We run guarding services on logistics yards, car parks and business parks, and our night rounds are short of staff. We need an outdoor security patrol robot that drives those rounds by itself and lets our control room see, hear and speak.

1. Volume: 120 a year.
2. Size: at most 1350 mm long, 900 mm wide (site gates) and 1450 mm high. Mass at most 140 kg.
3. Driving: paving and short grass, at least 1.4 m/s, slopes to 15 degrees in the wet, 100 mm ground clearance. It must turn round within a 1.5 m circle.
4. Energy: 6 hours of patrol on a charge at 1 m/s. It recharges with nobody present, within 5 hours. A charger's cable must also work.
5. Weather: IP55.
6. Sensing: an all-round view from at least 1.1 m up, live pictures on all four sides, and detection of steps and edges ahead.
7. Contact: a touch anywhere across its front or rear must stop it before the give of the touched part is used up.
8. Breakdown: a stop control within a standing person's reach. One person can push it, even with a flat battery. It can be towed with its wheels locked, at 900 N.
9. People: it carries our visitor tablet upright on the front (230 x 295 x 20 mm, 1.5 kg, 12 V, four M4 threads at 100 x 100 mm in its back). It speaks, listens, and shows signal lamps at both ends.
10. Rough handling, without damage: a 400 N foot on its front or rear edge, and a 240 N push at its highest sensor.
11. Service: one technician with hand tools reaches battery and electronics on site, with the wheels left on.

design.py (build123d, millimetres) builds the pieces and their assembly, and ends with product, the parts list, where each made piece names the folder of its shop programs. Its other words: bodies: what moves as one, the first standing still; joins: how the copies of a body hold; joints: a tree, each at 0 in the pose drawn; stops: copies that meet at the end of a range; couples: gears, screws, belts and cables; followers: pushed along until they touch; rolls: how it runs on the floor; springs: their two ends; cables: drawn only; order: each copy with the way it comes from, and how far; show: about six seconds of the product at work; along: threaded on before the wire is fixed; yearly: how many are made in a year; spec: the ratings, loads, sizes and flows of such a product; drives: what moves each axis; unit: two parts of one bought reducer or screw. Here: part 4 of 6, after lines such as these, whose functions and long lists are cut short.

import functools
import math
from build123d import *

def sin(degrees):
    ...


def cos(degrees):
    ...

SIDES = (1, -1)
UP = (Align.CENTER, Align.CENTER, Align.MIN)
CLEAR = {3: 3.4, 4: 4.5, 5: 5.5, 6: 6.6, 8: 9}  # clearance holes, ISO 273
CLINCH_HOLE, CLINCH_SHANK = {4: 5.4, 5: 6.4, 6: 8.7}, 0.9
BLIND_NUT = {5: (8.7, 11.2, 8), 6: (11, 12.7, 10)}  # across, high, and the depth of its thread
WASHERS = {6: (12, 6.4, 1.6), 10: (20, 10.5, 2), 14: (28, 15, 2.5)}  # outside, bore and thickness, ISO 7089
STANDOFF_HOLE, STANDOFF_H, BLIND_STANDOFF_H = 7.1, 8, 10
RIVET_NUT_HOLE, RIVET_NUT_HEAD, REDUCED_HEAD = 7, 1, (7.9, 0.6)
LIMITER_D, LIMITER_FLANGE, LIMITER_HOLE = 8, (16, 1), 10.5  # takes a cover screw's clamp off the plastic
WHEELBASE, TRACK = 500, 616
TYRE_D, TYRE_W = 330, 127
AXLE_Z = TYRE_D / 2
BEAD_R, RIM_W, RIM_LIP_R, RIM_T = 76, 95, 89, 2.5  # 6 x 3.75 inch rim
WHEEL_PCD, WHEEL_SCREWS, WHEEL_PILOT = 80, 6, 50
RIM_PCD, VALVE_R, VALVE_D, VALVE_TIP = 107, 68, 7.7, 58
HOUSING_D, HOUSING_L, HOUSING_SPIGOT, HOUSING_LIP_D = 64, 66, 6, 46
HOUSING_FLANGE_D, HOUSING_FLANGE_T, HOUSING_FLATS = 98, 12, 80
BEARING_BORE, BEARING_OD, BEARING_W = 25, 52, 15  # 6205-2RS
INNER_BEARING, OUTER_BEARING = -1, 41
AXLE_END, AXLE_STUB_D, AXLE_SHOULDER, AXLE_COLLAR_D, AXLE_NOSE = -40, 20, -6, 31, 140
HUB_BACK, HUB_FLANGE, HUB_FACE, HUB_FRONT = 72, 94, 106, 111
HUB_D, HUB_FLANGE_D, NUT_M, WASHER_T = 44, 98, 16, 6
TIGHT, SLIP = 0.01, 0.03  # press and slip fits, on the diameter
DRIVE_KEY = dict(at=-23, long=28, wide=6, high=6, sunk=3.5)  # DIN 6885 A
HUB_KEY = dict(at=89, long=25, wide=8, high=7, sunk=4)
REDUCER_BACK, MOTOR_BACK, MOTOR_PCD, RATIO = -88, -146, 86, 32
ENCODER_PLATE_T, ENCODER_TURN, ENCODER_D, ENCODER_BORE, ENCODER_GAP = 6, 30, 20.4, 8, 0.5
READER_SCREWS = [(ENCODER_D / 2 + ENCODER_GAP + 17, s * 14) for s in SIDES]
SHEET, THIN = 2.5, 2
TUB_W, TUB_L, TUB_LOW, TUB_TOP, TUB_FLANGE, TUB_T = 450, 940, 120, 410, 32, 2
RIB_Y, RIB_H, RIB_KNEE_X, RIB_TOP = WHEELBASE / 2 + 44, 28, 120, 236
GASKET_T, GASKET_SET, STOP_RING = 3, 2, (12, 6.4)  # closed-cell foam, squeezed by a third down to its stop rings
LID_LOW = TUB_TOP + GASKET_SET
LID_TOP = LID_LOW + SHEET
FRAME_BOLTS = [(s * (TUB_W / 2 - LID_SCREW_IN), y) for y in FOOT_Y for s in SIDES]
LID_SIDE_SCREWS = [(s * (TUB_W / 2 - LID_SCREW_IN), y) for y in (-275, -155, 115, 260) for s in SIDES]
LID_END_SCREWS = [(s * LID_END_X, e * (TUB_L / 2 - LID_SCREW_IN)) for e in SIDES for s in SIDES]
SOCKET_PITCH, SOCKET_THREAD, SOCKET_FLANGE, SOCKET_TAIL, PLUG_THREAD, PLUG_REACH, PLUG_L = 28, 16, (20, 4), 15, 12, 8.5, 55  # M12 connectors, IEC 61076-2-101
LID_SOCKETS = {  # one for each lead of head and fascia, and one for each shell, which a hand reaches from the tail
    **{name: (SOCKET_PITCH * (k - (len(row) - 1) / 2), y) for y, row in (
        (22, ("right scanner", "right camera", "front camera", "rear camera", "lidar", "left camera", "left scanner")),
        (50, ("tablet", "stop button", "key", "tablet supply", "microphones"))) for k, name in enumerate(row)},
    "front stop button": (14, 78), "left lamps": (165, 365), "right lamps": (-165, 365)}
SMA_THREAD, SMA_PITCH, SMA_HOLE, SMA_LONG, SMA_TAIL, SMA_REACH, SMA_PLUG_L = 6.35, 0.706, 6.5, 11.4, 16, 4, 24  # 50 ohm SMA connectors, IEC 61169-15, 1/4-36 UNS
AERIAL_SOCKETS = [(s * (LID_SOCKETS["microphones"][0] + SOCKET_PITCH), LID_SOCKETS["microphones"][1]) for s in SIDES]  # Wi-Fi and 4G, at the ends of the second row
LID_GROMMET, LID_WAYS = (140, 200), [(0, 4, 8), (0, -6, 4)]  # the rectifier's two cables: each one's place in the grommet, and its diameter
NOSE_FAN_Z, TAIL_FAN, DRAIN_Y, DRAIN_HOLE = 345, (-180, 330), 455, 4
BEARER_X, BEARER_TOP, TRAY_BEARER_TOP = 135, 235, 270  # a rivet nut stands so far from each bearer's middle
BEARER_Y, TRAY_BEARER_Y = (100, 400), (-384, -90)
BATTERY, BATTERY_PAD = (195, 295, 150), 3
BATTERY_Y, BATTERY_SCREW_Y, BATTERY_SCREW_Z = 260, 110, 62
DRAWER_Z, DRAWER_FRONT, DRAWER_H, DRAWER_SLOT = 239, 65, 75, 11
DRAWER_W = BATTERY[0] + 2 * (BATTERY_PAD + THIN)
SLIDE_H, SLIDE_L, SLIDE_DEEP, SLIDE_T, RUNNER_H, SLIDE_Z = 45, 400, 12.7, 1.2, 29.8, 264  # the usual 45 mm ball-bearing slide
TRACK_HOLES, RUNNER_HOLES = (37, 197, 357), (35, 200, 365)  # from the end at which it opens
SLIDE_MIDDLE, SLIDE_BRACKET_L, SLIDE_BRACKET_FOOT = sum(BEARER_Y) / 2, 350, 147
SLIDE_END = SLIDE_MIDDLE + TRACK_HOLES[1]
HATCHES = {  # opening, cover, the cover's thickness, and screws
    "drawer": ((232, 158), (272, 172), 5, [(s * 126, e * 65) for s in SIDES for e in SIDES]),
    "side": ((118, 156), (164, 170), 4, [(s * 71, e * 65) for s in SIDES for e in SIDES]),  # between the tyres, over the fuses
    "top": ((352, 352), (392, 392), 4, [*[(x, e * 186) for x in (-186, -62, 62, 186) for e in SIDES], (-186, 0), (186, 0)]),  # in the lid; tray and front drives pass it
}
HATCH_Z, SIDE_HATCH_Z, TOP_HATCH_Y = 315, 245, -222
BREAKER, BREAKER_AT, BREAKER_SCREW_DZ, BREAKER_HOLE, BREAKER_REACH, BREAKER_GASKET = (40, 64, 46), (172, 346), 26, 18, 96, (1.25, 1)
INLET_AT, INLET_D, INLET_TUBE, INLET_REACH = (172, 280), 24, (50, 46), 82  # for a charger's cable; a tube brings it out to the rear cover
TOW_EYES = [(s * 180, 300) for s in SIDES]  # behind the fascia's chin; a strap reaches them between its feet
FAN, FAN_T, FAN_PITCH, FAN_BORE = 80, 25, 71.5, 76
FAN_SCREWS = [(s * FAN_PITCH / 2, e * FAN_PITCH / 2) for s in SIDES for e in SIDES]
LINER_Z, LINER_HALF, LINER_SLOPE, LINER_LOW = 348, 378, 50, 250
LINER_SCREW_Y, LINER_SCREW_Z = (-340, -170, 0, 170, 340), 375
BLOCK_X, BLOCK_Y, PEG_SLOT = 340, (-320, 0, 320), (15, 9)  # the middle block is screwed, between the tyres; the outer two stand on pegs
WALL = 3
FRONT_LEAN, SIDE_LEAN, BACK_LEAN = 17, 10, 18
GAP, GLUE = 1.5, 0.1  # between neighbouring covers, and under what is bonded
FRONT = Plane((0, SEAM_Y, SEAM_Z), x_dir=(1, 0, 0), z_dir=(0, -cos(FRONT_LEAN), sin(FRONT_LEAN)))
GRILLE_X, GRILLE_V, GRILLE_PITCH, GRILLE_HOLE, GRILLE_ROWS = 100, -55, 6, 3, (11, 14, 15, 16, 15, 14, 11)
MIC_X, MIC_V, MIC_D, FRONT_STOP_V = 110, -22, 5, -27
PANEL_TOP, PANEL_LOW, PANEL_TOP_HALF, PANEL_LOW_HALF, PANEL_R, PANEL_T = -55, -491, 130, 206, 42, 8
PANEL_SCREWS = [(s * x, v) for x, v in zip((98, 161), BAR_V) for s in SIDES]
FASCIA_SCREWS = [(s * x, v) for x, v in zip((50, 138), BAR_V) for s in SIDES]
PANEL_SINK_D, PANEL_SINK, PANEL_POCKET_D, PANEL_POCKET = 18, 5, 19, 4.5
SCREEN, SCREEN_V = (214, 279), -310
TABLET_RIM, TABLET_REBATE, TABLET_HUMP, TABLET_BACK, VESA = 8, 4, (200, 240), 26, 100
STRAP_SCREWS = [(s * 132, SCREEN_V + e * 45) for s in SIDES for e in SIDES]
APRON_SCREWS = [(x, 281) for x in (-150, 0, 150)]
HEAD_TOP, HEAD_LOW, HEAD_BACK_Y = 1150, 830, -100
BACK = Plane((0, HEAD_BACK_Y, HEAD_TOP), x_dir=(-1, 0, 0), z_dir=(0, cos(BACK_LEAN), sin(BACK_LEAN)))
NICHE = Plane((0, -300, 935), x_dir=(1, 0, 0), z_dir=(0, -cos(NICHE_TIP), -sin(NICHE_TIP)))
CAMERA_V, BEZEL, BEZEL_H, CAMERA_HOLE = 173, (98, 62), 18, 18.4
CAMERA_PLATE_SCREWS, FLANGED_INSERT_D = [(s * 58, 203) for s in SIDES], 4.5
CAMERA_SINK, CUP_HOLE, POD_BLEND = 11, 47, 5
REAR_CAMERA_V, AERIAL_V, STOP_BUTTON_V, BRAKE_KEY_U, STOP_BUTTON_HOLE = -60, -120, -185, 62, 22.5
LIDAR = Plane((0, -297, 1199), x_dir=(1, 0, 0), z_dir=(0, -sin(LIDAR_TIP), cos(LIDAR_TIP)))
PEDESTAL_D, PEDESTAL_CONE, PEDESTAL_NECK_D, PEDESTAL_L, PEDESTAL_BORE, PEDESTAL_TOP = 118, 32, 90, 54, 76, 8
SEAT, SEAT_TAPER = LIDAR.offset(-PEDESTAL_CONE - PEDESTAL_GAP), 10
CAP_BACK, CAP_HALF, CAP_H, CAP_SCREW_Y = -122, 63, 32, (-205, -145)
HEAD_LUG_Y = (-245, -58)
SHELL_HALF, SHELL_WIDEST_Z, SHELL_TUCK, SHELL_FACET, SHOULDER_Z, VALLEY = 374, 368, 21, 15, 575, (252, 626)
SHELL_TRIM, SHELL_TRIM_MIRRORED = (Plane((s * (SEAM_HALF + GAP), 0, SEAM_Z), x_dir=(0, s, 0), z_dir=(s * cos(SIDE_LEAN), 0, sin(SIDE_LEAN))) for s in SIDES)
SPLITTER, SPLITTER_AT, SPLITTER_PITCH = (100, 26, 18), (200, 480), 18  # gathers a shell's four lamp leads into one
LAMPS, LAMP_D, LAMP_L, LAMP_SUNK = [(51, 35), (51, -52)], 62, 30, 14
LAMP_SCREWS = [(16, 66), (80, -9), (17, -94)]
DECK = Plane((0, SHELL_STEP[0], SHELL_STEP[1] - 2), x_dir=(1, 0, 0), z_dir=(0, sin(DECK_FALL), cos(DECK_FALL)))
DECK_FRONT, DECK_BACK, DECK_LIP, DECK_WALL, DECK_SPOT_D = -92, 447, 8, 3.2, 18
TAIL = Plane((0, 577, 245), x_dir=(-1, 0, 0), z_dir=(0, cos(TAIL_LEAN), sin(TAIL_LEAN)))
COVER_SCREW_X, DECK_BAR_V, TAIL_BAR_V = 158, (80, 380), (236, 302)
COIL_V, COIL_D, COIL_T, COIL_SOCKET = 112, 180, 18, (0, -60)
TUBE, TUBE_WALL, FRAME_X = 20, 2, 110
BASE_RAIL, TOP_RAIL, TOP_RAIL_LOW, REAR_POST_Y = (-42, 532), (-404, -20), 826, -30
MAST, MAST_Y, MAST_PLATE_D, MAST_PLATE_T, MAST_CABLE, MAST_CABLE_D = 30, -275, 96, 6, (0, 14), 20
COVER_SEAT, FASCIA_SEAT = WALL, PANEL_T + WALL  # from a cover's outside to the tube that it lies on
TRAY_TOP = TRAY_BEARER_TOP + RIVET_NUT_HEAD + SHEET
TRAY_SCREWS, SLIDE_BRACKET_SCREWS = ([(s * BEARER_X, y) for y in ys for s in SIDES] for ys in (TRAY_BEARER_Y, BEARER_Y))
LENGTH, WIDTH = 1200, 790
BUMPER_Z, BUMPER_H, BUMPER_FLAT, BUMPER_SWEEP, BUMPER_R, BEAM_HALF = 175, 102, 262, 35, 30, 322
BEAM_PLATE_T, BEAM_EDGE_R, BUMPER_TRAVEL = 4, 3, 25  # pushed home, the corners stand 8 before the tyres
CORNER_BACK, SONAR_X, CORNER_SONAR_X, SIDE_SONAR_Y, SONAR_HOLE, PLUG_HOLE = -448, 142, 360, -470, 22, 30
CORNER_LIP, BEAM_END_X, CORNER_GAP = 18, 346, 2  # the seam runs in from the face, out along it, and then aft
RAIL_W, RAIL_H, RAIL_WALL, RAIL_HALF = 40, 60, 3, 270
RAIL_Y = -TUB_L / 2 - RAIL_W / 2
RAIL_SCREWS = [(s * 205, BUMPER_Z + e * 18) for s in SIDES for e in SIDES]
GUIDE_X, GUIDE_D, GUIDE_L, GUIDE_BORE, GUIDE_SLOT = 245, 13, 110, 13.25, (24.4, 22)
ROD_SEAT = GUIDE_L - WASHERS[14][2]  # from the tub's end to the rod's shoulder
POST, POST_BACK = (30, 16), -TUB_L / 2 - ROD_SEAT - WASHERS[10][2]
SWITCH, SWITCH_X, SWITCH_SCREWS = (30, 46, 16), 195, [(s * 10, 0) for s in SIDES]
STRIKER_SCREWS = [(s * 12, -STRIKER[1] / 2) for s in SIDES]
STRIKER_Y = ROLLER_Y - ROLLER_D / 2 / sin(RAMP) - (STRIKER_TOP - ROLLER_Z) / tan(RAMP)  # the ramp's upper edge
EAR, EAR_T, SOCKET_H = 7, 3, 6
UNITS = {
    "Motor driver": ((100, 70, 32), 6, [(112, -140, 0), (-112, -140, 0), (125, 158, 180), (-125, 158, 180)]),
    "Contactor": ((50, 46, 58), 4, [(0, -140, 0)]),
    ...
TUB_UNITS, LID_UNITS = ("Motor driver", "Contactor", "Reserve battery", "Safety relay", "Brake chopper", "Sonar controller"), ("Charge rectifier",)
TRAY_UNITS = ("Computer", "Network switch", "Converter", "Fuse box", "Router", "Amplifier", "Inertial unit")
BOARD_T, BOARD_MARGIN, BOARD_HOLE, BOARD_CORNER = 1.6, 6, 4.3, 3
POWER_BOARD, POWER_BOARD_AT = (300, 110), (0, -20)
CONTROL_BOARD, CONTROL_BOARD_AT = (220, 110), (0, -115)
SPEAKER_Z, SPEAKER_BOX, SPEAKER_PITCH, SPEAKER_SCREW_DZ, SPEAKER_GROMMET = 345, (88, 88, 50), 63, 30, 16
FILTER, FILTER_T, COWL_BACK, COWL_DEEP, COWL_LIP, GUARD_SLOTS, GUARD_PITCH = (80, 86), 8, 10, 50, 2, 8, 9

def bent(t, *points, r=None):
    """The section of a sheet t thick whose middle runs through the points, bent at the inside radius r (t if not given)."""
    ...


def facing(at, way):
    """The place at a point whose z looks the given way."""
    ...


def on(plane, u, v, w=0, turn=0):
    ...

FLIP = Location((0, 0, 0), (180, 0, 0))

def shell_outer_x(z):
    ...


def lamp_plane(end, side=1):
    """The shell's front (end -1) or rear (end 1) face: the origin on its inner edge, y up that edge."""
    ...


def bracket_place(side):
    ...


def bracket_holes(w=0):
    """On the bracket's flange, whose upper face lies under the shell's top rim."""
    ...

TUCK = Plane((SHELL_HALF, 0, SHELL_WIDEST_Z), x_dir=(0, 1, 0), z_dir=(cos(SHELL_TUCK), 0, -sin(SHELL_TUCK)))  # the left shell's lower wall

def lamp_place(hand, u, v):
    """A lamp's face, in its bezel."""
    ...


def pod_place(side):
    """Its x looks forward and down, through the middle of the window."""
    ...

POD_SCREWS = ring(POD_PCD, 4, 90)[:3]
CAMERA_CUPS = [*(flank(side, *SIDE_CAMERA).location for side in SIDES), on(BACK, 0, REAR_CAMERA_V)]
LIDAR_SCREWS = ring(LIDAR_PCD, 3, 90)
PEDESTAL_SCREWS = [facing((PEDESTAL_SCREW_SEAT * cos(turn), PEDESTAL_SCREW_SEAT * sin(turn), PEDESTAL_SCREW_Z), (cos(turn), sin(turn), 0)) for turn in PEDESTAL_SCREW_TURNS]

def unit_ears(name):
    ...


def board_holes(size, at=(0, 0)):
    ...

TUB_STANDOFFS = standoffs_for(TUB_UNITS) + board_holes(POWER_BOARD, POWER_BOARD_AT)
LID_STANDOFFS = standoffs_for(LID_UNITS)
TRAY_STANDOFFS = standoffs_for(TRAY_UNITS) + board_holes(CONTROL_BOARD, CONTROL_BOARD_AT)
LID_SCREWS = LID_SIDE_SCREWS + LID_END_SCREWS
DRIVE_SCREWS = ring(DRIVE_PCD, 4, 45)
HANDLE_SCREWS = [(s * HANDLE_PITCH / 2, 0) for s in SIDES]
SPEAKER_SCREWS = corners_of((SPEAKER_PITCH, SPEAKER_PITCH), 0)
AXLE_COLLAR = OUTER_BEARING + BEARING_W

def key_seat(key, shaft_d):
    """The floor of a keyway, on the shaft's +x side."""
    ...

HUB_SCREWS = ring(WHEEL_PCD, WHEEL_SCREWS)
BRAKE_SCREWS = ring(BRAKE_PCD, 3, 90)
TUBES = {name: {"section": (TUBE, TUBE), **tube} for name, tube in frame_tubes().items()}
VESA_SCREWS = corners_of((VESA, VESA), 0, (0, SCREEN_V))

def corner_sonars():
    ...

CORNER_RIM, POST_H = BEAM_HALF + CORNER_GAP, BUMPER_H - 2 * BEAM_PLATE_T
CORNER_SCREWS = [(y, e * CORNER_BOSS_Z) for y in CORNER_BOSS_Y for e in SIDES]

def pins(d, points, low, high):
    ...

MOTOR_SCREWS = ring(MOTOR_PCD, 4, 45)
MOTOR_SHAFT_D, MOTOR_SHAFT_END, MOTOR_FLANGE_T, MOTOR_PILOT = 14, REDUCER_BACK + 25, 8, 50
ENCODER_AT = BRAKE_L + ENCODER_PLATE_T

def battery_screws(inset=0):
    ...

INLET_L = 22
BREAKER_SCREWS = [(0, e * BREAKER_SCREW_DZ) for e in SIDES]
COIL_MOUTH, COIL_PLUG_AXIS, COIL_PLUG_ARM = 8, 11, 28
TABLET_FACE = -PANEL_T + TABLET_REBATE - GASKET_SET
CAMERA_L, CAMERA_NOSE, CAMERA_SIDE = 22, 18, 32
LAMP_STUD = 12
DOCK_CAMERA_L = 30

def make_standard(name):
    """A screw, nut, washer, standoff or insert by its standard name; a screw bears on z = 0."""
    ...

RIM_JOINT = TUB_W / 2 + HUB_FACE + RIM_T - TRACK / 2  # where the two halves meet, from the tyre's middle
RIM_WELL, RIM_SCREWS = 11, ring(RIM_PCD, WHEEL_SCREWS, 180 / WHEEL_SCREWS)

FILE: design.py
def make_rim_half(way):
    """A pressed half of the split rim: the outer (way 1) or the inner (way -1)."""
    disc, seat, flange = RIM_JOINT + way * RIM_T / 2, BEAD_R - RIM_T / 2, way * (RIM_W + RIM_T) / 2
    well = [(59, disc), (64, disc + RIM_WELL), (seat, disc + RIM_WELL)] if way > 0 else [(seat, disc)]
    with BuildPart() as half:
        with BuildSketch(Plane.XZ):
            add(bent(RIM_T, (WHEEL_PILOT / 2 + 0.1, disc), *well, (seat, flange), (RIM_LIP_R - 6, flange), (RIM_LIP_R - 1, flange + way * 6), r=1))
        revolve(axis=Axis.Z)
        for d, points in ((CLEAR[8], HUB_SCREWS), (CLEAR[4], RIM_SCREWS)):
            add(pins(d, points, disc - RIM_T, disc + RIM_T), mode=Mode.SUBTRACT)
        if way > 0:
            add(pins(VALVE_D + 0.6, [(VALVE_R, 0)], disc + RIM_T, disc + RIM_WELL + RIM_T), mode=Mode.SUBTRACT)
    return half.part


def make_tyre_valve():
    """The tube's angled valve, which comes out through the outer half of the rim"""
    knee = RIM_JOINT + (RIM_WELL + 1) / 2
    with BuildPart() as valve:
        add(pins(VALVE_D, [(VALVE_R, 0)], knee - VALVE_D / 2, VALVE_TIP))
        add(pins(9.5, [(VALVE_R, 0)], VALVE_TIP - 10, VALVE_TIP))  # its cap
        with Locations(facing((VALVE_R, 0, knee), (1, 0, 0))):
            Cylinder(3, BEAD_R + 1 - VALVE_R, align=UP)
        Cylinder(BEAD_R, 2 * TYRE_W, mode=Mode.INTERSECT)  # its foot lies on the tube
    return valve.part


# Where the pieces go

HERE = [Location()]
ENDS = [Location((0, 0, 0), (0, 0, turn)) for turn in (0, 180)]  # front and rear, or left and right
NOSE = Plane((0, -TUB_L / 2, 0), x_dir=(1, 0, 0), z_dir=(0, -1, 0))
STERN = Plane((0, TUB_L / 2, 0), x_dir=(-1, 0, 0), z_dir=(0, 1, 0))
WHEELS = {f"{row} {hand}": (side, end) for row, end in (("front", -1), ("rear", 1)) for hand, side in (("left", 1), ("right", -1))}
DRIVES = [Plane((side * TUB_W / 2, end * WHEELBASE / 2, AXLE_Z), x_dir=(0, side, 0), z_dir=(side, 0, 0)).location for side, end in WHEELS.values()]
BRAKES = [drive * Location((0, 0, MOTOR_BACK), (0, 180, 0)) for drive in DRIVES]
ENCODERS = [brake * Location((0, 0, ENCODER_AT), (0, 0, ENCODER_TURN)) for brake in BRAKES]
CLUSTERS = [(-end * side, lamp_plane(end, side).location) for side in SIDES for end in (-1, 1)]  # hand and place
LAMP_COLOURS = ("White", "Red", "Red", "Blue") * 2
CORNERS = [end * Location((0, 0, BUMPER_Z), (0, turn, 0)) for end in ENDS for turn in (0, 180)]


def within(places, points=((0, 0),), z=0, flip=False):
    """A place at each point of each given place; flipped ones look the other way."""
    return [place * Location((*point, z)) * (FLIP if flip else Location()) for place in places for point in points]


def each(places, spots):
    return [place * spot for place in places for spot in spots]


def places():
    """Every piece's copies."""
    nose, stern, front, lidar, niche = ([plane.location] for plane in (NOSE, STERN, FRONT, LIDAR, NICHE))
    noses = each(ENDS, nose)
    drawer, top = within(stern, [(0, HATCH_Z)]), within(HERE, [(0, TOP_HATCH_Y)], LID_TOP)
    sides = [Plane((s * TUB_W / 2, 0, SIDE_HATCH_Z), x_dir=(0, s, 0), z_dir=(s, 0, 0)).location for s in SIDES]
    round_hatch = lambda kind, at, z=0, flip=False: within(at, HATCHES[kind][3], z, flip)
    cover_top = {kind: GASKET_SET + thick for kind, (_, _, thick, _) in HATCHES.items()}
    slides = [Plane((s * (DRAWER_W / 2 + SLIDE_DEEP), SLIDE_END, SLIDE_Z), x_dir=(0, 1, 0), z_dir=(-s, 0, 0)).location for s in SIDES]
    in_track, in_runner = ([(-back, 0) for back in holes] for holes in (TRACK_HOLES, RUNNER_HOLES))
    liner_wall = each(ENDS, [facing((TUB_W / 2, y, LINER_SCREW_Z), (1, 0, 0)) for y in LINER_SCREW_Y])
    speakers, inlet = within(nose, [(s * GRILLE_X, SPEAKER_Z) for s in SIDES]), within(stern, [(-INLET_AT[0], INLET_AT[1])], INLET_REACH)
    filters = within(nose, [(0, NOSE_FAN_Z)]) + within(stern, [(-TAIL_FAN[0], TAIL_FAN[1])])
    fans = within(filters[:1], z=-SHEET - FAN_T) + within(filters[1:], z=-SHEET, flip=True)  # in at the nose, out at the tail
    breaker, battery = within(stern, [(-BREAKER_AT[0], BREAKER_AT[1])], -SHEET - BREAKER_GASKET[1]), [Location((0, BATTERY_Y, DRAWER_Z + THIN))]
    ups, blocks = [(0, e * SPEAKER_SCREW_DZ) for e in SIDES], within(ENDS, [(BLOCK_X, y) for y in BLOCK_Y], LINER_Z)
    rims = within(DRIVES, z=(TRACK - TUB_W) / 2)
    tyres = [Plane(rim.position, x_dir=(0, 1, 0), z_dir=(1, 0, 0)).location for rim in rims]  # the chevrons point the same way on both sides
    bearings = [drive * Location((0, 0, z)) for drive in DRIVES for z in (OUTER_BEARING, INNER_BEARING)]
    guides, switches = (within(noses, [(s * x, BUMPER_Z) for s in SIDES], z) for x, z in ((GUIDE_X, 0), (SWITCH_X, RAIL_W + RIVET_NUT_HEAD)))
    strikers, beam_plates = within(ENDS, [(s * SWITCH_X, STRIKER_Y) for s in SIDES], BUMPER_Z - POST_H / 2), within(CORNERS, z=POST_H / 2)
    beam_face, beam_ends = (LENGTH - TUB_L) / 2, each(CORNERS, [Plane.YZ.offset(BEAM_END_X - BEAM_PLATE_T).location])
    sonars = within(noses, [(s * SONAR_X, BUMPER_Z) for s in SIDES], beam_face) + each(CORNERS, corner_sonars())
    dock, stop, pods = within(stern, [(0, BUMPER_Z)], beam_face), [on(BACK, 0, STOP_BUTTON_V), on(FRONT, 0, FRONT_STOP_V)], [pod_place(s) for s in SIDES]
    key = [on(BACK, BRAKE_KEY_U, STOP_BUTTON_V)]
    cameras = within(CAMERA_CUPS, z=-CAMERA_SINK) + within(niche, [(0, CAMERA_V)])
    lamps = [cluster * lamp_place(hand, u, v) for hand, cluster in CLUSTERS for u, v in LAMPS]
    lamp_screws = [at * Location((hand * u, v, -LAMP_SUNK)) for hand, at in CLUSTERS for u, v in LAMP_SCREWS]
    covers = [on(plane, s * COVER_SCREW_X, v) for plane, vs in ((DECK, DECK_BAR_V), (TAIL, TAIL_BAR_V)) for v in vs for s in SIDES]
    brackets, lugs = [bracket_place(s) for s in SIDES], [Location((s * FRAME_X, y, TOP_RAIL_LOW + TUBE), (0, 0, 90 - 90 * s)) for s in SIDES for y in HEAD_LUG_Y]
    shell_screws, fascia_screws, panel_screws = each(brackets, bracket_holes(WALL)), within(front, FASCIA_SCREWS, -PANEL_T), within(front, PANEL_SCREWS, -PANEL_SINK)
    on_limiter = functools.partial(within, z=LIMITER_FLANGE[1])
    lid_sockets, coil = within(HERE, LID_SOCKETS.values(), LID_TOP), within([TAIL.location], [(0, COIL_V)], -WALL, True)
    aerial_sockets = within(HERE, AERIAL_SOCKETS, LID_LOW)
    trim = TUCK.offset(-WALL - GLUE - THIN)
    other_trim = Plane((-trim.origin.X - THIN * cos(SHELL_TUCK), 0, trim.origin.Z - THIN * sin(SHELL_TUCK)), x_dir=(0, 1, 0), z_dir=(cos(SHELL_TUCK), 0, sin(SHELL_TUCK)))
    decks = {name: z for names, z in ((TUB_UNITS, TUB_LOW + BLIND_STANDOFF_H), (LID_UNITS, LID_LOW + BLIND_STANDOFF_H), (TRAY_UNITS, TRAY_TOP - SHEET + STANDOFF_H)) for name in names}
    units = {name: [Location((x, y, decks[name]), (0, 0, turn)) for x, y, turn in UNITS[name][2]] for name in UNITS}
    power, control = within(HERE, [POWER_BOARD_AT], decks["Contactor"]), within(HERE, [CONTROL_BOARD_AT], decks["Computer"])
    unit_screws = lambda names: [screw for name in names for screw in within(units[name], unit_ears(name), EAR_T)]
    alike = lambda at, *names: dict.fromkeys(names, at)
    return {
        **alike(HERE, "Tub", "Nose plate", "Apron", "Battery drawer", "Electronics tray", "Head", "Head cap", "Left cheek", "Right cheek"),
        "Tail plate": ENDS[1:], "Arch liner": ENDS, "Rib": each(ENDS, [Plane.XZ.offset(RIB_Y).location]),
        "Bearer": [Location((0, y, z - TUBE / 2)) for ys, z in ((BEARER_Y, BEARER_TOP), (TRAY_BEARER_Y, TRAY_BEARER_TOP)) for y in ys],
        "Flange nut": within(HERE, FRAME_BOLTS + LID_SIDE_SCREWS, TUB_TOP - TUB_T, True) + within(HERE, LID_END_SCREWS, TUB_TOP - SHEET, True),
        "Rail nut": within(noses, RAIL_SCREWS, -SHEET, True),
        "Hatch nut": round_hatch("drawer", drawer, -SHEET, True) + round_hatch("side", sides, -TUB_T, True), "Liner nut": within(liner_wall, z=-TUB_T, flip=True),
        "Tub standoff": within(HERE, TUB_STANDOFFS, TUB_LOW), "Lid standoff": within(HERE, LID_STANDOFFS, LID_LOW), "Tray standoff": within(HERE, TRAY_STANDOFFS, TRAY_TOP - SHEET),
        "Nose grommet": within(nose, [(0, BUMPER_Z)]), "Tail grommet": within(stern, [(0, BUMPER_Z)]), "Lid grommet": within(HERE, [LID_GROMMET], LID_TOP),
        **alike(lid_sockets, "Lid socket", "Lid socket nut"), "Lid plug": within(lid_sockets, z=SOCKET_FLANGE[1] - PLUG_REACH),
        **alike(aerial_sockets, "Aerial socket", "Aerial socket nut"), "Aerial plug": within(aerial_sockets, z=SMA_LONG - SMA_REACH),
        "Inlet tube": within(inlet, z=-INLET_REACH), "Inlet plate": within(inlet, z=-SHEET),
        "Apron nut": within(nose, APRON_SCREWS, -SHEET, True), "Apron screw": within(nose, APRON_SCREWS, THIN),
        "Lid gasket": within(HERE, z=TUB_TOP), "Lid washer": within(HERE, FRAME_BOLTS + LID_SCREWS, TUB_TOP),
        "Lid": within(HERE, z=LID_LOW), "Lid screw": within(HERE, LID_SCREWS, LID_TOP),
        "Top nut": round_hatch("top", top, -SHEET, True), "Top gasket": top, "Top washer": round_hatch("top", top),
        "Top cover": within(top, z=GASKET_SET), "Top screw": round_hatch("top", top, cover_top["top"]),
        "Liner screw": within(liner_wall, z=THIN), "Tow eye": within(nose, TOW_EYES), "Tow eye nut": within(nose, TOW_EYES, -SHEET, True),

        **alike(DRIVES, "Bearing housing", "Axle", "Wheel hub", "Reducer housing", "Reducer output", "Reducer input", "Motor case", "Motor stator", "Motor rotor"),
        **alike(bearings, "Bearing outer ring", "Bearing inner ring"), **alike(BRAKES, "Brake body", "Brake plate"), **alike(ENCODERS, "Encoder reader", "Encoder ring"),
        **alike(within(DRIVES, z=INNER_BEARING + BEARING_W), "Inner spacer", "Outer spacer"), "Bore circlip": within(DRIVES, z=AXLE_COLLAR),
        "Circlip": within(DRIVES, z=INNER_BEARING, flip=True), "Shaft seal": within(DRIVES, z=HOUSING_L, flip=True),
        "Drive key": each(DRIVES, [key_seat(DRIVE_KEY, AXLE_STUB_D).location]), "Hub key": each(DRIVES, [key_seat(HUB_KEY, BEARING_BORE).location]),
        "Housing screw": within(DRIVES, DRIVE_SCREWS, HOUSING_FLANGE_T), "Motor screw": within(DRIVES, MOTOR_SCREWS, REDUCER_BACK - MOTOR_FLANGE_T, True),
        "Brake disc": within(DRIVES, z=MOTOR_BACK, flip=True), "Brake screw": within(BRAKES, BRAKE_SCREWS, ENCODER_AT), "Encoder plate": within(ENCODERS, z=-ENCODER_PLATE_T),
        "Reader screw": within(ENCODERS, READER_SCREWS, 7), "Ring set screw": each(ENCODERS, [facing(((ENCODER_BORE - SLIP) / 2 + 4, 0, 14), (1, 0, 0))]),
        "Hub washer": within(DRIVES, z=HUB_FRONT), "Hub nut": within(DRIVES, z=HUB_FRONT + WASHER_T), "Wheel screw": within(DRIVES, HUB_SCREWS, HUB_FACE + 2 * RIM_T),
        **alike(rims, "Inner rim half", "Outer rim half", "Tyre valve"), **alike(tyres, "Tyre", "Inner tube"),
        "Rim screw": within(rims, RIM_SCREWS, RIM_JOINT + RIM_T), "Rim nut": within(rims, RIM_SCREWS, RIM_JOINT - RIM_T, True),

        **units, "Power board": power, "Control board": control, **alike(breaker, "Breaker", "Breaker shaft", "Breaker gasket"), "Battery": battery,
        "Tub unit screw": unit_screws(TUB_UNITS) + within(power, board_holes(POWER_BOARD), BOARD_T), "Lid unit screw": unit_screws(LID_UNITS),
        "Tray unit screw": unit_screws(TRAY_UNITS) + within(control, board_holes(CONTROL_BOARD), BOARD_T),
        "Breaker screw": within(breaker, BREAKER_SCREWS, BREAKER_GASKET[1] + SHEET), "Battery screw": each(battery, battery_screws(BATTERY_PAD + THIN)),
        "Hatch gasket": drawer, "Side gasket": sides, "Hatch washer": round_hatch("drawer", drawer) + round_hatch("side", sides),
        "Drawer cover": within(drawer, z=GASKET_SET), "Side cover": within(sides, z=GASKET_SET),
        "Drawer screw": round_hatch("drawer", drawer, cover_top["drawer"]), "Hatch screw": round_hatch("side", sides, cover_top["side"]),
        "Drawer handle": within(drawer, z=cover_top["drawer"]), "Handle screw": within(drawer, HANDLE_SCREWS, GASKET_SET, True),
        "Slide bracket": each(within(HERE, [(0, SLIDE_MIDDLE)]), ENDS), "Slide rivet nut": within(HERE, SLIDE_BRACKET_SCREWS, BEARER_TOP),
        "Slide bracket screw": within(HERE, SLIDE_BRACKET_SCREWS, BEARER_TOP + RIVET_NUT_HEAD + SHEET), **alike(slides, "Slide track", "Slide runner"),
        "Track screw": within(slides, in_track, SLIDE_T), "Track nut": within(slides, in_track, -SHEET, True),
        "Runner screw": within(slides, in_runner, SLIDE_DEEP - SLIDE_T, True), "Runner nut": within(slides, in_runner, SLIDE_DEEP + THIN),
        **alike(inlet, "Charge inlet", "Charge inlet nut"), **alike(fans, "Fan frame", "Fan rotor"), "Filter frame": filters, "Filter foam": within(filters, z=COWL_BACK),
        "Fan screw": within(filters, FAN_SCREWS, -SHEET - FAN_T, True), "Filter insert": within(filters, FAN_SCREWS, flip=True),
        **alike(speakers, "Speaker box", "Speaker grommet"), "Speaker box insert": within(speakers, ups, flip=True), "Speaker box screw": within(speakers, ups, -SHEET, True),
        "Speaker": within(speakers, z=SPEAKER_BOX[2]), "Speaker screw": within(speakers, SPEAKER_SCREWS, SPEAKER_BOX[2] + 2),

        "Bumper rail": within(ENDS, [(0, RAIL_Y)], BUMPER_Z), "Rail grommet": within(noses, [(0, BUMPER_Z)], RAIL_W), "Rail screw": within(noses, RAIL_SCREWS, RAIL_WALL),
        "Guide block": within(guides, z=RAIL_W), "Guide rod": within(guides, z=ROD_SEAT, flip=True), "Stop washer": within(guides, flip=True),
        "Seat washer": within(guides, z=ROD_SEAT), "Bumper spring": within(guides, z=-POST_BACK - TUB_L / 2, flip=True),
        **alike(switches, "Bumper switch", "Switch plunger"), "Switch rivet nut": within(switches, SWITCH_SCREWS, -RIVET_NUT_HEAD), "Switch screw": within(switches, SWITCH_SCREWS, SWITCH[2]),
        "Beam face": within(ENDS, z=BUMPER_Z), "Beam top": beam_plates[::2], "Beam floor": beam_plates[1::2],
        "Beam post": within(ENDS, [(s * GUIDE_X, POST_BACK - POST[1] / 2) for s in SIDES], BUMPER_Z), "Striker": strikers, "Striker screw": within(strikers, STRIKER_SCREWS, -BEAM_PLATE_T, True),
        "Beam end": beam_ends, "Bumper corner": CORNERS, "Corner screw": within(beam_ends, CORNER_SCREWS, flip=True),
        "Corner insert": within(beam_ends, CORNER_SCREWS, BEAM_PLATE_T, True), **alike(sonars, "Sonar sleeve", "Sonar"),
        "Hole plug": within(nose, [(0, BUMPER_Z)], beam_face), **alike(dock, "Docking camera", "Docking camera nut"),

        **{name: tube["at"] for name, tube in TUBES.items()}, "Mast plate": within(lidar, z=-PEDESTAL_L - MAST_PLATE_T), "Shell bracket": brackets,
        "Mast grommet": within(lidar, [MAST_CABLE], -PEDESTAL_L), "Bearer grommet": within(HERE, [(0, MAST_Y)], TOP_RAIL_LOW, True), "Bracket nut": each(brackets, bracket_holes()),
        "Frame washer": within(HERE, FRAME_BOLTS, LID_TOP + TUBE_WALL), "Frame bolt": within(HERE, FRAME_BOLTS, LID_TOP + TUBE_WALL + WASHERS[6][2]),
        "Tray rivet nut": within(HERE, TRAY_SCREWS, TRAY_BEARER_TOP), "Tray screw": within(HERE, TRAY_SCREWS, TRAY_TOP),
        "Fascia rivet nut": within(front, sorted(PANEL_SCREWS + FASCIA_SCREWS, key=lambda at: -at[1]), -FASCIA_SEAT), "Cover rivet nut": within(covers, z=-COVER_SEAT),

        "Head lug": lugs, "Camera cup": CAMERA_CUPS, "Head insert": within(lugs, flip=True), "Head screw": within(lugs, z=-TUBE_WALL, flip=True),
        "Cap screw": within(HERE, [(0, y) for y in CAP_SCREW_Y], HEAD_TOP - WALL, True),
        "Camera plate": niche, "Camera plate screw": within(niche, CAMERA_PLATE_SCREWS), "Camera plate nut": within(niche, CAMERA_PLATE_SCREWS, -2 * WALL, True),
        **alike(cameras, "Camera", "Camera ring"),
        **alike(pods, "Side pod", "Drop scanner"), "Pod insert": within(pods, POD_SCREWS, flip=True), "Pod screw": within(pods, POD_SCREWS, -WALL - 3, True),
        **alike(stop, "Stop button body", "Stop button head", "Stop button nut", "Stop button contacts"),
        **alike(key, "Key switch", "Key switch nut", "Key switch contacts"), "Aerial": within([BACK.location], [(0, AERIAL_V)], -WALL, True),
        **alike(lidar, "Lidar pedestal", "Lidar base", "Lidar window", "Lidar ring", "Lidar cap", "Lidar rotor"), "Pedestal seal": [SEAT.location],
        "Lidar screw": within(lidar, LIDAR_SCREWS, -PEDESTAL_TOP, True), "Pedestal screw": each(lidar, PEDESTAL_SCREWS),

        "Fascia screw": on_limiter(fascia_screws), "Microphone": within(front, [(s * MIC_X, MIC_V) for s in SIDES], -WALL - GLUE),
        **alike(front, "Fascia", "Screen panel", "Tablet", "Tablet glass", "Tablet strap"), "Tablet gasket": within(front, [(0, SCREEN_V)], TABLET_FACE),
        "Panel insert": within(front, STRAP_SCREWS, -PANEL_T, True), "Strap screw": within(front, STRAP_SCREWS, -PANEL_T - THIN, True),
        "Tablet screw": within(front, VESA_SCREWS, -TABLET_BACK - THIN, True), "Panel limiter": panel_screws, "Panel screw": on_limiter(panel_screws),
        "Deck cover": [DECK.offset(DECK_WALL - WALL).location], "Rear cover": [TAIL.location], "Cover screw": on_limiter(covers),
        "Cover limiter": covers + fascia_screws, "Shell limiter": shell_screws, "Charging coil": coil, "Coil plug": within(coil, [COIL_SOCKET], COIL_T + COIL_MOUTH),

        "Left shell": [SHELL_TRIM.location], "Right shell": [SHELL_TRIM_MIRRORED.location],
        "Shell block": blocks, "Block insert": within(blocks, flip=True), "Block screw": within(blocks[1::3], z=-THIN, flip=True),
        "Block peg": within([block for k, block in enumerate(blocks) if k % 3 != 1], flip=True), "Shell screw": on_limiter(shell_screws), "Arch trim": [trim.location, other_trim.location],
        "Lamp splitter": [Plane((s * (shell_outer_x(SPLITTER_AT[1]) - (WALL + GLUE) / cos(SIDE_LEAN)), *SPLITTER_AT), x_dir=(0, 1, 0), z_dir=(-s * cos(SIDE_LEAN), 0, -sin(SIDE_LEAN))).location for s in SIDES],
        "Lamp bezel": [at for hand, at in CLUSTERS if hand > 0], "Lamp bezel mirrored": [at for hand, at in CLUSTERS if hand < 0],
        "Lamp plate": [at * (Location((0, 0, -LAMP_SUNK - THIN)) if hand > 0 else Location((0, 0, -LAMP_SUNK), (0, 180, 0))) for hand, at in CLUSTERS],
        "Lamp plate screw": lamp_screws, "Lamp plate nut": within(lamp_screws, z=-THIN - WALL, flip=True),
        **alike(lamps, "Lamp", "Lamp lens"), "Lamp nut": within(lamps, z=-LAMP_L - WALL, flip=True),
        **{f"{colour} lamp ring": [at for at, its in zip(lamps, LAMP_COLOURS) if its == colour] for colour in LAMP_COLOURS},
    }


AT = places()
# Each screw that has no lock nut has a locking patch on its thread (DIN 267-28), which its standard name can't carry
STANDARD = {name: size for size, names in {
    "STANDOFF M4x8": ("Tray standoff",),
    "CLINCH M4": ("Track nut", "Runner nut"),
    "ISO7089 M6": ("Frame washer",),
    "ISO7089 M10": ("Seat washer",),
    "ISO7089 M14": ("Stop washer",),
    "INSERT M4x6": ("Speaker box insert", "Pod insert", "Panel insert", "Filter insert"),
    "INSERT M5x10": ("Head insert", "Block insert", "Corner insert"),
    "ISO4026 M3x4": ("Ring set screw",),
    "ISO4762 M3x12": ("Reader screw",),
    "ISO4762 M4x12": ("Pod screw", "Rim screw"),
    "ISO4762 M4x35": ("Fan screw",),
    "ISO4762 M4x45": ("Brake screw",),
    "ISO4762 M5x8": ("Block peg",),
    "ISO4762 M5x12": ("Head screw", "Handle screw", "Corner screw"),
    "ISO4762 M5x16": ("Motor screw", "Lidar screw"),
    "ISO4762 M5x20": ("Panel screw", "Pedestal screw"),
    "ISO4762 M5x30": ("Switch screw",),
    "ISO4762 M6x12": ("Rail screw",),
    "ISO4762 M6x16": ("Frame bolt", "Hatch screw", "Top screw"),
    "ISO4762 M8x16": ("Wheel screw",),
    "ISO4762 M8x30": ("Housing screw",),
    "ISO7380 M3x8": ("Camera plate screw",),
    "ISO7380 M3x12": ("Lamp plate screw",),
    "ISO7380 M4x5": ("Runner screw",),  # its tip stays inside its nut, clear of the battery's case
    "ISO7380 M4x6": ("Track screw",),
    "ISO7380 M4x8": ("Tub unit screw", "Lid unit screw", "Tray unit screw", "Speaker box screw", "Strap screw", "Tablet screw"),
    "ISO7380 M4x10": ("Breaker screw",),
    "ISO7380 M5x10": ("Liner screw", "Block screw", "Apron screw"),
    "ISO7380 M5x12": ("Striker screw",),
    "ISO7380 M5x16": ("Slide bracket screw", "Tray screw", "Fascia screw", "Cover screw", "Shell screw"),
    "ISO7380 M6x12": ("Battery screw",),
    "TAPPING 2.9x9.5": ("Speaker screw",),
    "TAPPING 2.9x13": ("Cap screw",),
    "ISO10511 M3": ("Lamp plate nut",),
    "ISO10511 M4": ("Rim nut",),
    "ISO7040 M8": ("Tow eye nut",),
    "ISO7040 M16": ("Hub nut",),
}.items() for name in names}


def placed(name, piece=None):
    """The copies of a piece; a standard part needs only its name."""
    piece = piece or make_standard(STANDARD[name])
    return [place * piece for place in AT[name]]


# What the pieces are

STEEL, SHEET_AL, BAR_AL, PLASTIC = "mild steel S235", "aluminium 5052-H32", "aluminium 6061-T6", "PC-ABS"
BLACK, SATIN, SILVER = "#1c1d20 paint", "#2b2d31 paint", "#c3c6c9 paint"

MADE = [  # material, finish, pieces
    (STEEL, BLACK, ("Tub", "Nose plate", "Tail plate", "Bearer", "Rib", "Inlet tube", "Inlet plate")),
    (STEEL, "blackened steel", ("Inner spacer", "Outer spacer")),
    ("steel C45", "zinc steel", ("Axle",)),
    ("spring steel", "zinc steel", ("Bumper spring",)),
    ("aluminium 7075-T6", "black", ("Wheel hub",)),
    (BAR_AL, "black", ("Bearing housing", "Cover limiter", "Panel limiter")),
    (BAR_AL, SATIN, ("Beam post", "Lidar pedestal")),
    (BAR_AL, "aluminium", (*TUBES, "Mast plate", "Bumper rail", "Striker")),
    (SHEET_AL, "aluminium", ("Lid", "Top cover", "Encoder plate", "Battery drawer", "Drawer cover", "Slide bracket", "Electronics tray", "Tablet strap", "Shell bracket")),
    (SHEET_AL, BLACK, ("Arch liner", "Side cover")),
    ("ABS", "black plastic", ("Arch trim",)),
    (SHEET_AL, SATIN, ("Beam face", "Beam top", "Beam floor", "Beam end", "Lamp plate", "Apron")),
    ("foam", "black foam", ("Lid gasket", "Hatch gasket", "Side gasket", "Top gasket", "Tablet gasket", "Pedestal seal")),  # closed-cell EPDM
    ("foam", "black foam", ("Filter foam",)),  # open-cell polyurethane
    ("acetal (POM)", "black plastic", ("Guide block",)),
    (PLASTIC, SILVER, ("Left shell", "Right shell")),
    (PLASTIC, SATIN, ("Fascia", "Deck cover", "Rear cover", "Screen panel", "Head", "Bumper corner")),
    ("PA12", SATIN, ("Head cap", "Camera plate")),
    ("PA12", SILVER, ("Left cheek", "Right cheek")),
    ("ASA", SATIN, ("Side pod", "Camera cup")),
    (PLASTIC, BLACK, ("Lamp bezel", "Lamp bezel mirrored")),
    ("ASA", "black plastic", ("Shell block", "Head lug", "Speaker box", "Filter frame")),
    ("FR4", "green", ("Power board", "Control board")),
]


def folder_of(name):
    return name.lower().replace(" ", "_")


def tapped(d, pitch, points, start, end, male=False):
    return [{"male": male, "d": d, "pitch": pitch, "from": [x, y, start], "to": [x, y, end]} for x, y in points]


def spot(place, *point):
    return [round(v, 4) for v in (place * Location(point or (0, 0, 0))).position]


def heading(place, way=(0, 0, 1)):
    return [round(v, 6) for v in (place * Location(way)).position - place.position]


AXIS = [(0, 0)]
BOUGHT = {  # as sold: each piece's material, finish, grams and threads
    "planetary reducer 32:1, size 80, keyed hollow output 20, 80 N m": {
        "Reducer housing": ("aluminium", "grey paint", 1000, tapped(8, 1.25, DRIVE_SCREWS, -TUB_T, -TUB_T - 20) + tapped(5, 0.8, MOTOR_SCREWS, REDUCER_BACK, REDUCER_BACK + 12)),
        "Reducer output": ("steel", "bright steel", 700), "Reducer input": ("steel", "bright steel", 320)},
    "brushless motor 24 V 250 W, 0.8 N m at 3000 rpm, with Hall sensors and a steel brake face": {
        "Motor case": ("aluminium", "black paint", 520, tapped(4, 0.7, BRAKE_SCREWS, MOTOR_BACK, MOTOR_BACK + 11)),
        "Motor stator": ("steel", "copper", 580), "Motor rotor": ("steel", "bright steel", 420)},
    "spring-applied brake 2 N m, 24 V 15 W, bore 10": {
        "Brake body": (STEEL, "zinc steel", 471), "Brake plate": (STEEL, "grey steel", 126), "Brake disc": ("steel hub, aluminium disc with linings", "black plastic", 53)},
    "incremental magnetic encoder 5 V, 8192 steps, ring with bore 8": {
        "Encoder reader": ("zinc die casting", "zinc", 32),
        "Encoder ring": (STEEL, "blackened steel", 29, [{"male": False, "d": 3, "pitch": 0.5, "from": [7.5, 0, 14], "to": [ENCODER_BORE / 2, 0, 14]}])},
    "rotary shaft seal 35 x 52 x 7, type AS, nbr": {"Shaft seal": ("rubber", "black rubber", 18)},
    "shaft circlip DIN 471 25 x 1.2, groove 23.9 x 1.3": {"Circlip": ("spring steel", "blackened steel", 1.8)},
    "bore circlip DIN 472 for a 52 bore, 2 thick": {"Bore circlip": ("spring steel", "blackened steel", 8)},
    "parallel key DIN6885 A 6 x 6 x 28, steel C45": {"Drive key": ("steel C45", "bright steel", 7.6)},
    "parallel key DIN6885 A 8 x 7 x 25, steel C45": {"Hub key": ("steel C45", "bright steel", 10)},
    "wheel 13 x 5.00-6: chevron tyre, tube with angled valve, and split steel rim": {
        "Tyre": ("rubber", "black rubber", 1900), "Inner tube": ("rubber", "black rubber", 330), "Tyre valve": ("brass", "black plastic", 12),
        "Inner rim half": ("steel", BLACK, 1050), "Outer rim half": ("steel", BLACK, 580)},
    "LiFePO4 battery 25.6 V 60 Ah, 100 A, with protection board, thermistor, and a charge gauge on CAN": {
        "Battery": ("aluminium", "blue paint", 14000, [{"male": False, "d": 6, "pitch": 1, "from": spot(at), "to": spot(at, 0, 0, -12)} for at in battery_screws(BATTERY_PAD)])},
    "ball-bearing slide 45 x 400, full extension, locks when out, 45 kg a pair": {"Slide track": ("steel", "zinc steel", 418), "Slide runner": ("steel", "zinc steel", 162)},
    "bow handle 120 x 40, 10 thick, M5": {"Drawer handle": ("aluminium", "black anodised aluminium", 36, tapped(5, 0.8, HANDLE_SCREWS, 0, 10))},
    "eye bolt DIN 580 M8": {"Tow eye": ("steel", "zinc steel", 47, tapped(8, 1.25, AXIS, 0, -13, True))},
    "charging socket 30 V 25 A, 2 poles and 2 pilot pins, M24, IP67, with cap": {
        "Charge inlet": ("pa6", "black plastic", 38, tapped(INLET_D, 1.5, AXIS, -INLET_L, 0, True)),
        "Charge inlet nut": ("pa6", "black plastic", 2, tapped(INLET_D, 1.5, AXIS, -SHEET - 5, -SHEET))},
    "DC circuit breaker switch 48 V, 2 poles of 100 A and 32 A, rotary, with extension shaft and panel gasket, IP65": {
        "Breaker": ("pa6", "black plastic", 150, tapped(4, 0.7, BREAKER_SCREWS, 0, -9)), "Breaker shaft": ("aluminium", "black anodised aluminium", 24),
        "Breaker gasket": ("rubber", "black rubber", 3)},
    "brushless motor driver 24 V, 15 A rated and 35 A peak, CAN, with two-channel safe torque off and an enable input for each direction": {
        "Motor driver": ("aluminium", "blue anodised aluminium", 280)},
    "DC contactor 100 A, coil 24 V 4 W, with mirror contact": {"Contactor": ("pa6", "black plastic", 260)},
    "LiFePO4 reserve battery 25.6 V 1.5 Ah, 5 A, with protection board": {"Reserve battery": ("pa6", "black plastic", 430)},
    "configurable safety relay 24 V 2 W, PL d, CAN, 6 two-channel inputs with cross-short detection, feedback loop, timed outputs, force-guided contacts DC-13 24 V 4 A": {
        "Safety relay": ("pa6", "yellow plastic", 260)},
    "brake chopper 30.5 V 30 A, with its resistor, 120 W steady and 900 W peak": {"Brake chopper": ("aluminium", "aluminium", 450)},
    "ultrasonic controller 24 V 2 W, 6 heads, RS-485": {"Sonar controller": ("aluminium", "grey paint", 110)},
    "wireless charging rectifier 29 V 20 A, CAN, IP67": {"Charge rectifier": ("aluminium", "aluminium", 500)},
    "wireless charging coil 600 W, potted, with a keyed and latched angled plug, IP67": {"Charging coil": ("epoxy", "black plastic", 950), "Coil plug": ("pa6", "black plastic", 30)},
    "fanless computer 12 V 45 W": {"Computer": ("aluminium", "dark grey paint", 1400)},
    "Ethernet switch with PoE, 11 ports, 12 V 6 W": {"Network switch": ("aluminium", "grey paint", 320)},
    "DC converter 24 V to 12 V 15 A": {"Converter": ("aluminium", "aluminium", 380)},
    "fuse box 12 V 30 A, with lid and 5 mini blade fuses: 7.5, 5, 5, 2 and 2 A": {"Fuse box": ("pa66", "black plastic", 90)},
    "4G and Wi-Fi router 12 V 6 W": {"Router": ("aluminium", "grey paint", 260)},
    "adhesive blade aerial for 4G and Wi-Fi, two 50 ohm leads, IP67": {"Aerial": ("abs", "black plastic", 25)},
    "audio amplifier 12 V 2 x 30 W, with microphone inputs": {"Amplifier": ("aluminium", "black anodised aluminium", 200)},
    "inertial unit, USB 5 V": {"Inertial unit": ("aluminium", "orange paint", 45)},
    "axial fan 80 x 80 x 25, 24 V 2.4 W, 64 m3/h": {"Fan frame": ("pbt", "black plastic", 45), "Fan rotor": ("pbt", "dark grey plastic", 30)},
    "weatherproof loudspeaker 78 x 78, 4 ohm, 30 W": {"Speaker": ("steel", "black plastic", 280)},
    "waterproof electret microphone 3 V, in a boot 16 x 4.5": {"Microphone": ("abs", "black plastic", 1.5)},
    "tablet 13.7 inch, IP65, 12 V 15 W": {
        "Tablet": ("aluminium", "black plastic", 1150, tapped(4, 0.7, VESA_SCREWS, -TABLET_BACK, 8 - TABLET_BACK)), "Tablet glass": ("glass", "#10161f plastic", 350)},
    "network camera 5 MP, 2.8 mm lens, IP67, PoE 3 W": {
        "Camera": ("aluminium", "#08090c plastic", 45, tapped(CAMERA_NOSE, 0.75, AXIS, -WALL, 5, True)), "Camera ring": ("aluminium", "dark grey paint", 2, tapped(CAMERA_NOSE, 0.75, AXIS, 0, 4))},
    "docking camera, M30 barrel, IP67, PoE 3 W": {
        "Docking camera": ("aluminium", "black plastic", 50, tapped(PLUG_HOLE - 0.4, 1.5, AXIS, -DOCK_CAMERA_L, 0, True)),
        "Docking camera nut": ("pa6", "black plastic", 3, tapped(PLUG_HOLE - 0.4, 1.5, AXIS, -SHEET - 5, -SHEET))},
    "laser scanner for drops, IP67, PoE 4 W": {"Drop scanner": ("pc", "#08090c plastic", 170)},
    "3D lidar, 32 beams, 360 x 70 degrees, with scan motor, IP67, PoE 12 W": {
        "Lidar base": ("aluminium", "aluminium", 330, tapped(5, 0.8, LIDAR_SCREWS, 0, 11)), "Lidar window": ("pc", "#08090c plastic", 70), "Lidar ring": ("aluminium", "aluminium", 40),
        "Lidar cap": ("aluminium", "dark grey paint", 80), "Lidar rotor": ("aluminium", "black anodised aluminium", 350)},
    "LED ring lamp 24 V 3 W, 62 mm, IP67, M12 stud with nut": {
        "Lamp": ("aluminium", "dark chrome", 95, tapped(12, 1.75, AXIS, -LAMP_L, -LAMP_L - LAMP_STUD, True)), "Lamp lens": ("glass", "clear", 20),
        "Lamp nut": ("steel", "zinc steel", 8, tapped(12, 1.75, AXIS, 0, 6)),
        "White lamp ring": ("pc", "#e4eee2 plastic", 3), "Red lamp ring": ("pc", "#d8707a plastic", 3), "Blue lamp ring": ("pc", "#4a6fd8 plastic", 3)},
    "ultrasonic sensor head 12 V 0.2 W, in its rubber sleeve": {"Sonar sleeve": ("rubber", "black rubber", 2.5), "Sonar": ("aluminium", "dark chrome", 9)},
    "sealed emergency stop button 22 mm, latching, 2 NC, 24 V 3 A": {
        "Stop button body": ("pa6", "black plastic", 14, tapped(22, 1.5, AXIS, -13, -0.5, True)), "Stop button head": ("pa6", "red plastic", 14),
        "Stop button nut": ("pa6", "grey plastic", 4, tapped(22, 1.5, AXIS, -WALL - 6, -WALL)), "Stop button contacts": ("pa6", "grey plastic", 28)},
    "sealed key switch 22 mm, 1 NO and 1 NC, 24 V 6 A": {
        "Key switch": ("zinc die casting", "dark chrome", 45, tapped(22, 1.5, AXIS, -13, -0.5, True)),
        "Key switch nut": ("pa6", "grey plastic", 4, tapped(22, 1.5, AXIS, -WALL - 6, -WALL)), "Key switch contacts": ("pa6", "grey plastic", 28)},
    "safety limit switch with roller plunger, 2 NC with positive opening (IEC 60947-5-1 K), 24 V 1.5 A, IP67, with lead": {
        "Bumper switch": ("zinc die casting", "red paint", 95), "Switch plunger": ("stainless steel 304", "stainless steel", 18)},
    "shoulder screw 13 x 110, M10, ISO 7379, 12.9": {"Guide rod": ("alloy steel 12.9", "zinc steel", 140, tapped(10, 1.5, AXIS, -3, -16, True))},
    "hole plug 30 mm, flat head 35, panel 0.8 to 3.2": {"Hole plug": ("pa66", SATIN, 2.7)},
    "circular connector M12, panel socket, front mount, with lead and nut, 4 A, IP67": {
        "Lid socket": ("brass", "nickel", 21, tapped(SOCKET_THREAD, 1.5, AXIS, -SOCKET_TAIL, 0, True) + tapped(PLUG_THREAD, 1, AXIS, SOCKET_FLANGE[1], SOCKET_FLANGE[1] - PLUG_REACH - 0.5)),
        "Lid socket nut": ("brass", "nickel", 2.8, tapped(SOCKET_THREAD, 1.5, AXIS, -SHEET - 3, -SHEET))},
    "circular cable plug M12, straight, 4 A, IP67": {"Lid plug": ("pa66", "black plastic", 23, tapped(PLUG_THREAD, 1, AXIS, 0, PLUG_REACH, True))},
    "SMA bulkhead socket, rear mount, with O-ring, nut and coaxial lead, 50 ohm, 6 GHz, IP67": {
        "Aerial socket": ("brass", "nickel", 8, tapped(SMA_THREAD, SMA_PITCH, AXIS, 0, SMA_LONG, True)),
        "Aerial socket nut": ("brass", "nickel", 0.4, tapped(SMA_THREAD, SMA_PITCH, AXIS, SHEET, SHEET + 2))},
    "SMA cable plug, straight, 50 ohm, 6 GHz, IP67": {"Aerial plug": ("brass", "nickel", 6, tapped(SMA_THREAD, SMA_PITCH, AXIS, 0, SMA_REACH))},
    "passive distribution box 24 V 4 A, 4 keyed sockets and a trunk, IP67": {"Lamp splitter": ("pa66", "black plastic", 55)},
    "slit grommet for a 25 mm hole, 2 cables, IP66, with strain relief": {"Lid grommet": ("rubber", "black rubber", 4)},
    "slit grommet for a 25 mm hole, 8 cables, IP66, with strain relief": {"Nose grommet": ("rubber", "black rubber", 4)},
    "slit grommet for a 25 mm hole, 9 cables, IP66, with strain relief": {"Tail grommet": ("rubber", "black rubber", 3.9)},
    "slit grommet for a 16 mm hole, 1 cable, IP66, with strain relief": {"Speaker grommet": ("rubber", "black rubber", 2)},
    "slit rubber grommet for a 25 mm hole, 25 x 20, 3 mm panel": {"Rail grommet": ("rubber", "black rubber", 2.3)},
    "slit rubber grommet for a 20 mm hole, 20 x 15, 6 mm panel": {"Mast grommet": ("rubber", "black rubber", 2.3)},
    "slit sleeved rubber grommet for a 20 mm hole, 20 x 15 x 27, 2 mm panel": {"Bearer grommet": ("rubber", "black rubber", 4.2)},
    "flanged brass insert M3 for a 3 mm wall": {"Camera plate nut": ("brass", "brass", 1.3, tapped(3, 0.5, AXIS, -WALL, 3))},
    **{f"blind self-clinching nut M{d}, closed end, steel": dict.fromkeys(names, ("zinc steel", "zinc steel", grams, tapped(d, pitch, AXIS, -CLINCH_SHANK, BLIND_NUT[d][2] - CLINCH_SHANK)))
       for d, pitch, grams, names in ((5, 0.8, 4.2, ("Liner nut", "Apron nut")), (6, 1, 7.7, ("Flange nut", "Rail nut", "Hatch nut", "Top nut")))},
    "self-clinching standoff M4 x 10, blind thread, steel": dict.fromkeys(("Tub standoff", "Lid standoff"), ("zinc steel", "zinc steel", 2.3, tapped(4, 0.7, AXIS, BLIND_STANDOFF_H, 2))),
    "spacer ring 6.4 x 12 x 2, stainless": dict.fromkeys(("Lid washer", "Hatch washer", "Top washer"), ("stainless steel 304", "stainless steel", 1.3)),
    "heavy washer DIN 7349, 17 x 40 x 6": {"Hub washer": ("steel", "blackened steel", 48)},
    "blind rivet nut M5, flat head, sheet 0.5-3, steel": dict.fromkeys(
        ("Slide rivet nut", "Tray rivet nut", "Switch rivet nut"), ("zinc steel", "zinc steel", 2, tapped(5, 0.8, AXIS, -6.5, -12))),
    "blind rivet nut M5, reduced head, sheet 0.5-3, steel": dict.fromkeys(
        ("Fascia rivet nut", "Cover rivet nut", "Bracket nut"), ("zinc steel", "zinc steel", 1.7, tapped(5, 0.8, AXIS, -6.5, -12))),
    **{f"hex flange bolt M6 x {long}, class 8.8, zinc plated, DIN 6921": {name: ("steel, class 8.8", "zinc steel", grams, tapped(6, 1, AXIS, -2, -long, True))}
       for name, long, grams in (("Lid screw", 12, 7.4), ("Drawer screw", 16, 8.2))},
}
BLACKENED = ("Apron screw", "Panel screw", "Cover screw", "Camera plate screw", "Lamp plate screw", "Pedestal screw", "Wheel screw", "Rim screw", "Hub nut")
PIECES = {
    **{name: {"folder": folder_of(name), "material": material, "finish": finish} for material, finish, names in MADE for name in names},
    "Shell limiter": {"folder": folder_of("Cover limiter"), "material": BAR_AL, "finish": "aluminium"},
    **{name: {"bought": sold, **dict(zip(("material", "finish", "grams", "threads"), facts))} for sold, parts in BOUGHT.items() for name, facts in parts.items()},
    **{name: {"bought": size, **({"finish": "blackened steel"} if name in BLACKENED else {})} for name, size in STANDARD.items()},
    **dict.fromkeys(("Bearing outer ring", "Bearing inner ring"), {"bought": "BEARING 6205"}),  # 2RS: sealed, and greased for life
}


# How they are joined, and how they move


def numbers(name, share=(0, 1)):
    """The copies' numbers, from 0: all of them, or the k-th of n equal shares."""
    k, n = share
    return range(k * len(AT[name]) // n, (k + 1) * len(AT[name]) // n)


def copies(*names, share=(0, 1)):
    return [f"{name}-{k + 1}" for name in names for k in numbers(name, share)]


def joined(name, hosts, how):
    """The copies of a piece, dealt out evenly among their hosts."""
    guests, hosts = copies(name), copies(hosts) if isinstance(hosts, str) else hosts
    return [[guest, hosts[k * len(hosts) // len(guests)], how] for k, guest in enumerate(guests)]


END_PLATES, SHELLS = copies("Nose plate", "Tail plate"), copies("Left shell", "Right shell")
JOINS = [
    # MIG welds. The end plates' seams run all round; their corner reliefs, drawn open, are welded shut and ground flush
    *[[plate, "Tub-1", "weld"] for plate in END_PLATES + copies("Bearer", "Rib")], ["Inlet tube-1", "Tail plate-1", "weld"], ["Inlet plate-1", "Inlet tube-1", "weld"],
    # TIG welds
    ["Battery drawer-1", "Drawer cover-1", "weld"], ["Mast-1", "Mast bearer-1", "weld"], ["Mast plate-1", "Mast-1", "weld"],
    *[[rail, foot, "weld"] for name, feet in (("Post shoe", copies("Frame foot")[:1]), ("Base rail", copies("Frame foot")[1:])) for rail in copies(name) for foot in feet],
    *[join for a, b in (("Front post", "Post shoe"), ("Rear post", "Base rail"), ("Tail post", "Base rail"), ("Front post", "Top rail"), ("Rear post", "Top rail"),
                        ("Deck rail", "Rear post"), ("Deck rail", "Tail post"), ("Shell bracket", "Top rail"), ("Beam top", "Beam face"), ("Beam floor", "Beam face"),
                        ("Beam post", "Beam top"), ("Beam post", "Beam floor"), ("Beam end", "Beam top"), ("Beam end", "Beam floor")) for join in joined(a, b, "weld")],
    *[[bar, tube, "weld"] for bars, name in ((copies("Upper fascia bar", "Lower fascia bar"), "Front post"), (copies("Cover bar")[:2], "Deck rail"),
                                             (copies("Cover bar")[2:], "Tail post"), (copies("Mast bearer"), "Top rail")) for bar in bars for tube in copies(name)],
    # Self-clinching nuts and standoffs, pressed in before their piece is welded: the sheet flows into a groove of their shank, which is drawn plain
    *joined("Flange nut", ["Tub-1"] * len(FRAME_BOLTS + LID_SIDE_SCREWS) + [END_PLATES[y > 0] for x, y in LID_END_SCREWS], "press"), *joined("Rail nut", END_PLATES, "press"),
    *joined("Hatch nut", copies("Tail plate", "Tub", "Tub"), "press"), *joined("Liner nut", "Tub", "press"), *joined("Apron nut", "Nose plate", "press"),
    *joined("Top nut", "Lid", "press"), *joined("Track nut", "Slide bracket", "press"), *joined("Runner nut", "Battery drawer", "press"),
    *joined("Tub standoff", "Tub", "press"), *joined("Lid standoff", "Lid", "press"), *joined("Tray standoff", "Electronics tray", "press"),
